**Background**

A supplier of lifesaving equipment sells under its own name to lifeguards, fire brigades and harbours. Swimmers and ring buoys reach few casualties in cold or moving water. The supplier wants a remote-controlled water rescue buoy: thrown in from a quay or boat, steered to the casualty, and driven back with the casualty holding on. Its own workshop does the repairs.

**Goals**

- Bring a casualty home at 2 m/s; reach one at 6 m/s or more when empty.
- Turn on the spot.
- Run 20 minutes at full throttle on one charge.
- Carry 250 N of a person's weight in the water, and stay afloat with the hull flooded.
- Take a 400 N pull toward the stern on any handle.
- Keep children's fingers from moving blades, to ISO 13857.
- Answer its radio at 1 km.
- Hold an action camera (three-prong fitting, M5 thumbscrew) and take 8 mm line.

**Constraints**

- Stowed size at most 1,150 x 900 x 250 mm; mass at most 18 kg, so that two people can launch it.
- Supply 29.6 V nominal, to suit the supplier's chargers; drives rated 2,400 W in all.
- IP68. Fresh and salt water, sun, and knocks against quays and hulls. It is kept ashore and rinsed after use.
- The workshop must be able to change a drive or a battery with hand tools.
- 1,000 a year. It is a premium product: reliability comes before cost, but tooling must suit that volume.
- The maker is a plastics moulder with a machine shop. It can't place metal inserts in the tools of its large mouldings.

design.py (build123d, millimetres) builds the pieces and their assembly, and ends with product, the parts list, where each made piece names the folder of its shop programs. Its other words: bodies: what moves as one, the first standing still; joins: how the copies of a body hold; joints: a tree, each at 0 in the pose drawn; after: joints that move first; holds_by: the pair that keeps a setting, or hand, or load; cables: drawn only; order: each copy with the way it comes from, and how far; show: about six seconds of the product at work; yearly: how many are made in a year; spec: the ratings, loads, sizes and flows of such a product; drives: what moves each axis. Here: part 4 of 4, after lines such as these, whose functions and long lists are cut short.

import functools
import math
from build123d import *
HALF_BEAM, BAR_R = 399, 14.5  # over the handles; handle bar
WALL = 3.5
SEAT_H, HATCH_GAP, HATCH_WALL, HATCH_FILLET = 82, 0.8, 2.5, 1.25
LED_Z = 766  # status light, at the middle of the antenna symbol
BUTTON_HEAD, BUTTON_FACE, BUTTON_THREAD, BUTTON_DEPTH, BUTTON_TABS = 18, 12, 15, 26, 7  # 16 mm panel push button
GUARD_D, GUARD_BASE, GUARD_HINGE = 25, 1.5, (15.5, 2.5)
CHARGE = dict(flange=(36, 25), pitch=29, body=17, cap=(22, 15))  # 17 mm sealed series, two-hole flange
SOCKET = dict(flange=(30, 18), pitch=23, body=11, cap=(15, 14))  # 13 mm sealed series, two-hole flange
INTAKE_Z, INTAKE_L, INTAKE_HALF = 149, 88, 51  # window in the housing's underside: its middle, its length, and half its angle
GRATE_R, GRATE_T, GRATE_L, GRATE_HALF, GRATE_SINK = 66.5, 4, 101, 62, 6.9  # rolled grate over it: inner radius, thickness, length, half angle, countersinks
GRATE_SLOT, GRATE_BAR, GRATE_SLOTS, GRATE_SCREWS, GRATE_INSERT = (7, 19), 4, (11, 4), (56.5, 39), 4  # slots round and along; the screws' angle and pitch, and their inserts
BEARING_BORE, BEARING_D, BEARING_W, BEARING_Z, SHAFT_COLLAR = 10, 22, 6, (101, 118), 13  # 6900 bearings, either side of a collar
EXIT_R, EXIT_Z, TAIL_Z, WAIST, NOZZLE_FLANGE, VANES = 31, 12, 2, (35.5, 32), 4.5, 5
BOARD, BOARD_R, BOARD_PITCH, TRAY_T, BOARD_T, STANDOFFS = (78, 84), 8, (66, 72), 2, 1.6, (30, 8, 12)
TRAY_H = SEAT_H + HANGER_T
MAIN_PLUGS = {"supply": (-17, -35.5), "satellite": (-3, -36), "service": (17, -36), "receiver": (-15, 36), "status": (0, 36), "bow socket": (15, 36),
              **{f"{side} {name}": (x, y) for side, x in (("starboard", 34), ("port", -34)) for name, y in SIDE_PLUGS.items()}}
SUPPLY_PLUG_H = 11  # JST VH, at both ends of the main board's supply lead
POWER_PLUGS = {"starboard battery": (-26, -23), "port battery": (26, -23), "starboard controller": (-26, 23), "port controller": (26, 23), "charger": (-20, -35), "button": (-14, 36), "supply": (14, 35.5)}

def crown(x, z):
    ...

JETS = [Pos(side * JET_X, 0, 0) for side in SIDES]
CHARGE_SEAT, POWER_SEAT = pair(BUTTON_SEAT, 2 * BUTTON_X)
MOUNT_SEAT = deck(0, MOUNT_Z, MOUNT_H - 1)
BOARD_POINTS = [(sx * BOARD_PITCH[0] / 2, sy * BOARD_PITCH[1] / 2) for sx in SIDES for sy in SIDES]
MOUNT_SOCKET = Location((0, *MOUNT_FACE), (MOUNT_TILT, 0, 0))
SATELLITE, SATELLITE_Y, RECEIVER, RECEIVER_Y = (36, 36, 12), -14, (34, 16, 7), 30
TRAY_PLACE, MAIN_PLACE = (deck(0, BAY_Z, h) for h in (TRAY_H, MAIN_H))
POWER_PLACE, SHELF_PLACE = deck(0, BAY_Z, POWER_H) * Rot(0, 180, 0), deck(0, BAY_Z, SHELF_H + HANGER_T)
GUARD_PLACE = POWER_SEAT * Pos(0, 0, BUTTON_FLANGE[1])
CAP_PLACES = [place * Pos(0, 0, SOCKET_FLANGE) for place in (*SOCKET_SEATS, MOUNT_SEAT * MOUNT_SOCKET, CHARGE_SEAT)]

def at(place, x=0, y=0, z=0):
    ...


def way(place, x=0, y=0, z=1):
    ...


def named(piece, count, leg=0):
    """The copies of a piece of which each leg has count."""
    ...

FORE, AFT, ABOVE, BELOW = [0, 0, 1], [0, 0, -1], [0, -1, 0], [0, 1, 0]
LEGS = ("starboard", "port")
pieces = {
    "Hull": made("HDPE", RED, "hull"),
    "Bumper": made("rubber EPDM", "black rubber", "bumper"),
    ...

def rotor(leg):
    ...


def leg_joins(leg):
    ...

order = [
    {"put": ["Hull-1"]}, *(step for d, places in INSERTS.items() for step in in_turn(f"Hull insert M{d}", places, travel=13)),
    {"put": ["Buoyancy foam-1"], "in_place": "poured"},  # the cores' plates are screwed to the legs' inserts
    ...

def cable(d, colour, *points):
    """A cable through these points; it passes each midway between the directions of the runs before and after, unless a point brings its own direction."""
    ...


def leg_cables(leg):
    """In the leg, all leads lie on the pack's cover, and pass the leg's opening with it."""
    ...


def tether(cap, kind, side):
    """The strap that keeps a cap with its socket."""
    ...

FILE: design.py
def deck_cables():
    main = lambda what, high=6: (*at(MAIN_PLACE, *MAIN_PLUGS[what], BOARD_T + high), *ABOVE)
    power = lambda what, high=8: (*at(POWER_PLACE, *POWER_PLUGS[what], BOARD_T + high), *BELOW)
    slot = lambda x, dz=0: (x, -TRAY_H - 1, LED_Z + dz, *ABOVE)
    loop = -TRAY_H - TRAY_T - 10
    return [
        cable(3, "grey", main("satellite"), (-5, -72, 742), slot(-7, 1), (*at(TRAY_PLACE, -7, SATELLITE_Y + SATELLITE[1] / 2, TRAY_T + 8), *AFT)),
        cable(2, "grey", main("receiver"), (-4, -72, 775), slot(7, -1), (*at(TRAY_PLACE, 7, RECEIVER_Y - RECEIVER[1] / 2, TRAY_T + 5), *FORE)),
        # the lid's only lead lies in a loop on the tray
        cable(1.5, "grey", main("status", 2), slot(1, 2), (12, loop + 3, LED_Z, 1, 0, 0), (36, loop + 5, 758), (40, loop + 5, 735), (27, loop + 3, 728), (23, loop, 750), (8, loop, LED_Z - 3, -1, 0, 0.3), (0, HATCH_WALL + 1.1 - crown(0, LED_Z), LED_Z, *ABOVE)),
        cable(3, "red", power("supply", SUPPLY_PLUG_H), (-26, -6, 796, -1, 0, 0), (-42, -20, 780), (-42, -52, 748, 0, -1, -0.5), (-38, -76, 741), (-22, -73, 724), (*main("supply", SUPPLY_PLUG_H)[:3], *BELOW)),
        # the three leads to the bow have bights too
        cable(3, "black", main("bow socket"), (25, -76, 783, 1, 0, -0.3), (40, -75, 783), (45, -48, 796), (40, -10, 840, *FORE), (36, -8, 905), (0, -4, 935, -1, 0, 0), (-24, -6, 905, *AFT), (-8, -20, 888),
              (*at(MOUNT_SEAT, z=-4 * WALL), *ABOVE), (*at(MOUNT_SEAT, z=-WALL), *ABOVE), (*at(MOUNT_SEAT * MOUNT_SOCKET, z=-4.5), *way(MOUNT_SEAT * MOUNT_SOCKET))),
        cable(3, "black", power("button"), (14, 10, 815, *FORE), (12, 12, 875), (-14, 12, 900, -1, 0, 0), (-38, 10, 872, *AFT), (-34, 2, 836), (-22, -22, 846),
              (*at(GUARD_PLACE, z=GUARD_BASE - BUTTON_DEPTH - BUTTON_TABS), *way(POWER_SEAT))),
        cable(5, "black", power("charger"), (4, 6, 728), (-2, 6, 770, *FORE), (-4, 2, 862, *FORE), (14, 0, 880, 1, 0, 0), (32, -2, 862, *AFT), (30, -20, 844, -0.2, -1, 0), (*at(CHARGE_SEAT, z=-14), *way(CHARGE_SEAT))),
        tether(CAP_PLACES[0], SOCKET, -1), tether(CAP_PLACES[1], SOCKET, -1), tether(CAP_PLACES[2], SOCKET, 1), tether(CAP_PLACES[3], CHARGE, -1),
    ]


product = {
    "name": "Remote-controlled water rescue buoy",
    "yearly": 1000,
    "pieces": pieces,
    "bodies": {"hull": ["Hull-1"], "starboard rotor": rotor(0), "port rotor": rotor(1), "guard": ["Guard lid-1"], "button": ["Power button-1"]},
    "joins": [*([copy, f"Hanger-{1 + (y < 0)}", "press"] for copy, (_, y) in zip(named("Clinch standoff", 4), BOARD_POINTS)),
              *([copy, "Hatch-1", "press"] for copy in named("Screw cap", 10)), ["Status light-1", "Hatch-1", "glue"],
              ["Satellite receiver-1", "Antenna tray-1", "glue"], ["Radio receiver-1", "Antenna tray-1", "glue"], *leg_joins(0), *leg_joins(1)],
    "joints": [*({"name": f"{side} impeller", "type": "hinge", "on": "hull", "moves": f"{side} rotor", "at": at(jet, z=BEARING_Z[0]), "axis": FORE} for side, jet in zip(LEGS, JETS)),
               {"name": "guard", "type": "hinge", "on": "hull", "moves": "guard", "at": at(GUARD_PLACE, 0, *GUARD_HINGE), "axis": [-1, 0, 0], "range": [0, 100], "holds_by": ["Guard lid-1", "Guard base-1"]},
               {"name": "power button", "type": "slide", "on": "hull", "moves": "button", "at": at(GUARD_PLACE, z=GUARD_BASE + 2), "axis": way(POWER_SEAT, z=-1), "range": [0, 2.5], "after": {"guard": 90}}],
    # Each jet at full throttle: 41 A and 1200 W in, 1.55 N m at 6400 rpm, 16 l/s leaving at 8.3 m/s; thrust 130 N at rest, 100 N at 2 m/s, 36 N at 6 m/s; the peak is the controller's 80 A
    "drives": [{"joint": f"{side} impeller", "by": [f"Motor stator-{k + 1}", f"Motor rotor-{k + 1}"], "rated": 1.55, "peak": 3, "speed": 38400} for k, side in enumerate(LEGS)],
    # It floats flat, with 46 l of displacement and the impellers under water at rest; upright on land it tips at 7 degrees, so it is kept flat or against a wall
    # Flooded, it floats on its 15 l of foam with 95 N to spare
    # Supply rails
    #   pack, 29.6 V (33.6 V full), 2 x 45 A, 2 x 85 A at the peak: two packs of 8 x 3 cells, 888 Wh (22 min at full throttle), each through its 100 A fuse, its 100 A protection board and an XT90 plug to the power board
    #   on that board, two 40 A fuses in holders guard each drive; button and main board have a 2 A fuse of their own, straight from the packs
    #   switched, 29.6 V, 82 A: the power board's precharge and MOSFET switch, which the power button works; off cuts both drives and the main board
    #   5 V, 3 A and 3.3 V, 0.3 A: the main board's converters
    #   charge, 33.6 V, 15 A: charging socket to the power board, through an ideal diode and a 20 A fuse, ahead of the switch; the socket is dead without a charger
    # Loads and inputs
    #   each motor, 41 A: three 4 mm2 phase leads from its 80 A speed controller, which has a 6 mm2 pair from the power board and a throttle lead from the main board
    #   each protection board: eight balance leads, to the seven link plates and the plus pole, and a thermistor on a middle cell; its status lead ends in an optocoupler on the main board, so that no core bridges the switch
    #   leak probe at the lowest place of each leg: an input of the main board, which warns by radio and by the status light
    #   lamps, 35 mA each: the main board's lamp driver; rider keys: its inputs; three accessory sockets: 5 V from it, each through its own 0.5 A switch, and RS-485
    #   satellite receiver with compass, radio receiver, status light: main board, through the tray's slot
    #   each kind of lead has a plug of its own series or pin count; those that share one (port and starboard, the three sockets, keys and leak probes) share its pin-out
    # Heat: a whole charge at full throttle warms the cells by 29 K; each controller's 30 W go through sled and flange to the water, at 1.2 K/W
    "cables": [*leg_cables(0), *leg_cables(1), *deck_cables()],
    "order": order,
    "show": [{"move": {"guard": 95}, "seconds": 0.7}, {"move": {"power button": 2.5}, "seconds": 0.3}, {"light": True, "seconds": 0.3}, {"move": {"guard": 0}, "seconds": 0.7},
             {"move": {"starboard impeller": 1800, "port impeller": -1800}, "seconds": 2, "steady": True},  # ahead
             {"move": {"starboard impeller": 2880, "port impeller": -1080}, "seconds": 1, "steady": True},  # turn to port
             {"move": {"starboard impeller": 3960, "port impeller": -2160}, "seconds": 1, "steady": True}],
    "spec": {
        "size": [800, 200, 1012], "grams": 16100,
        "volts": 29.6, "watts": 2400, "ip": 68,
        "loads": [{"on": "Hull-1", "newtons": 400, "way": AFT, "at": [HALF_BEAM - BAR_R, 0, 480]}, *({"joint": f"{side} impeller", "newton_metres": 3} for side in LEGS)],
        "flows": [{"of": "water", "bar": 0.4, "in": at(jet, 0, GRATE_R + GRATE_T / 2, INTAKE_Z + (GRATE_SLOT[1] + GRATE_BAR) / 2), "out": at(jet, 0, 3.5 - EXIT_R, EXIT_Z + 1), "bore": 6} for jet in JETS],
    },
}
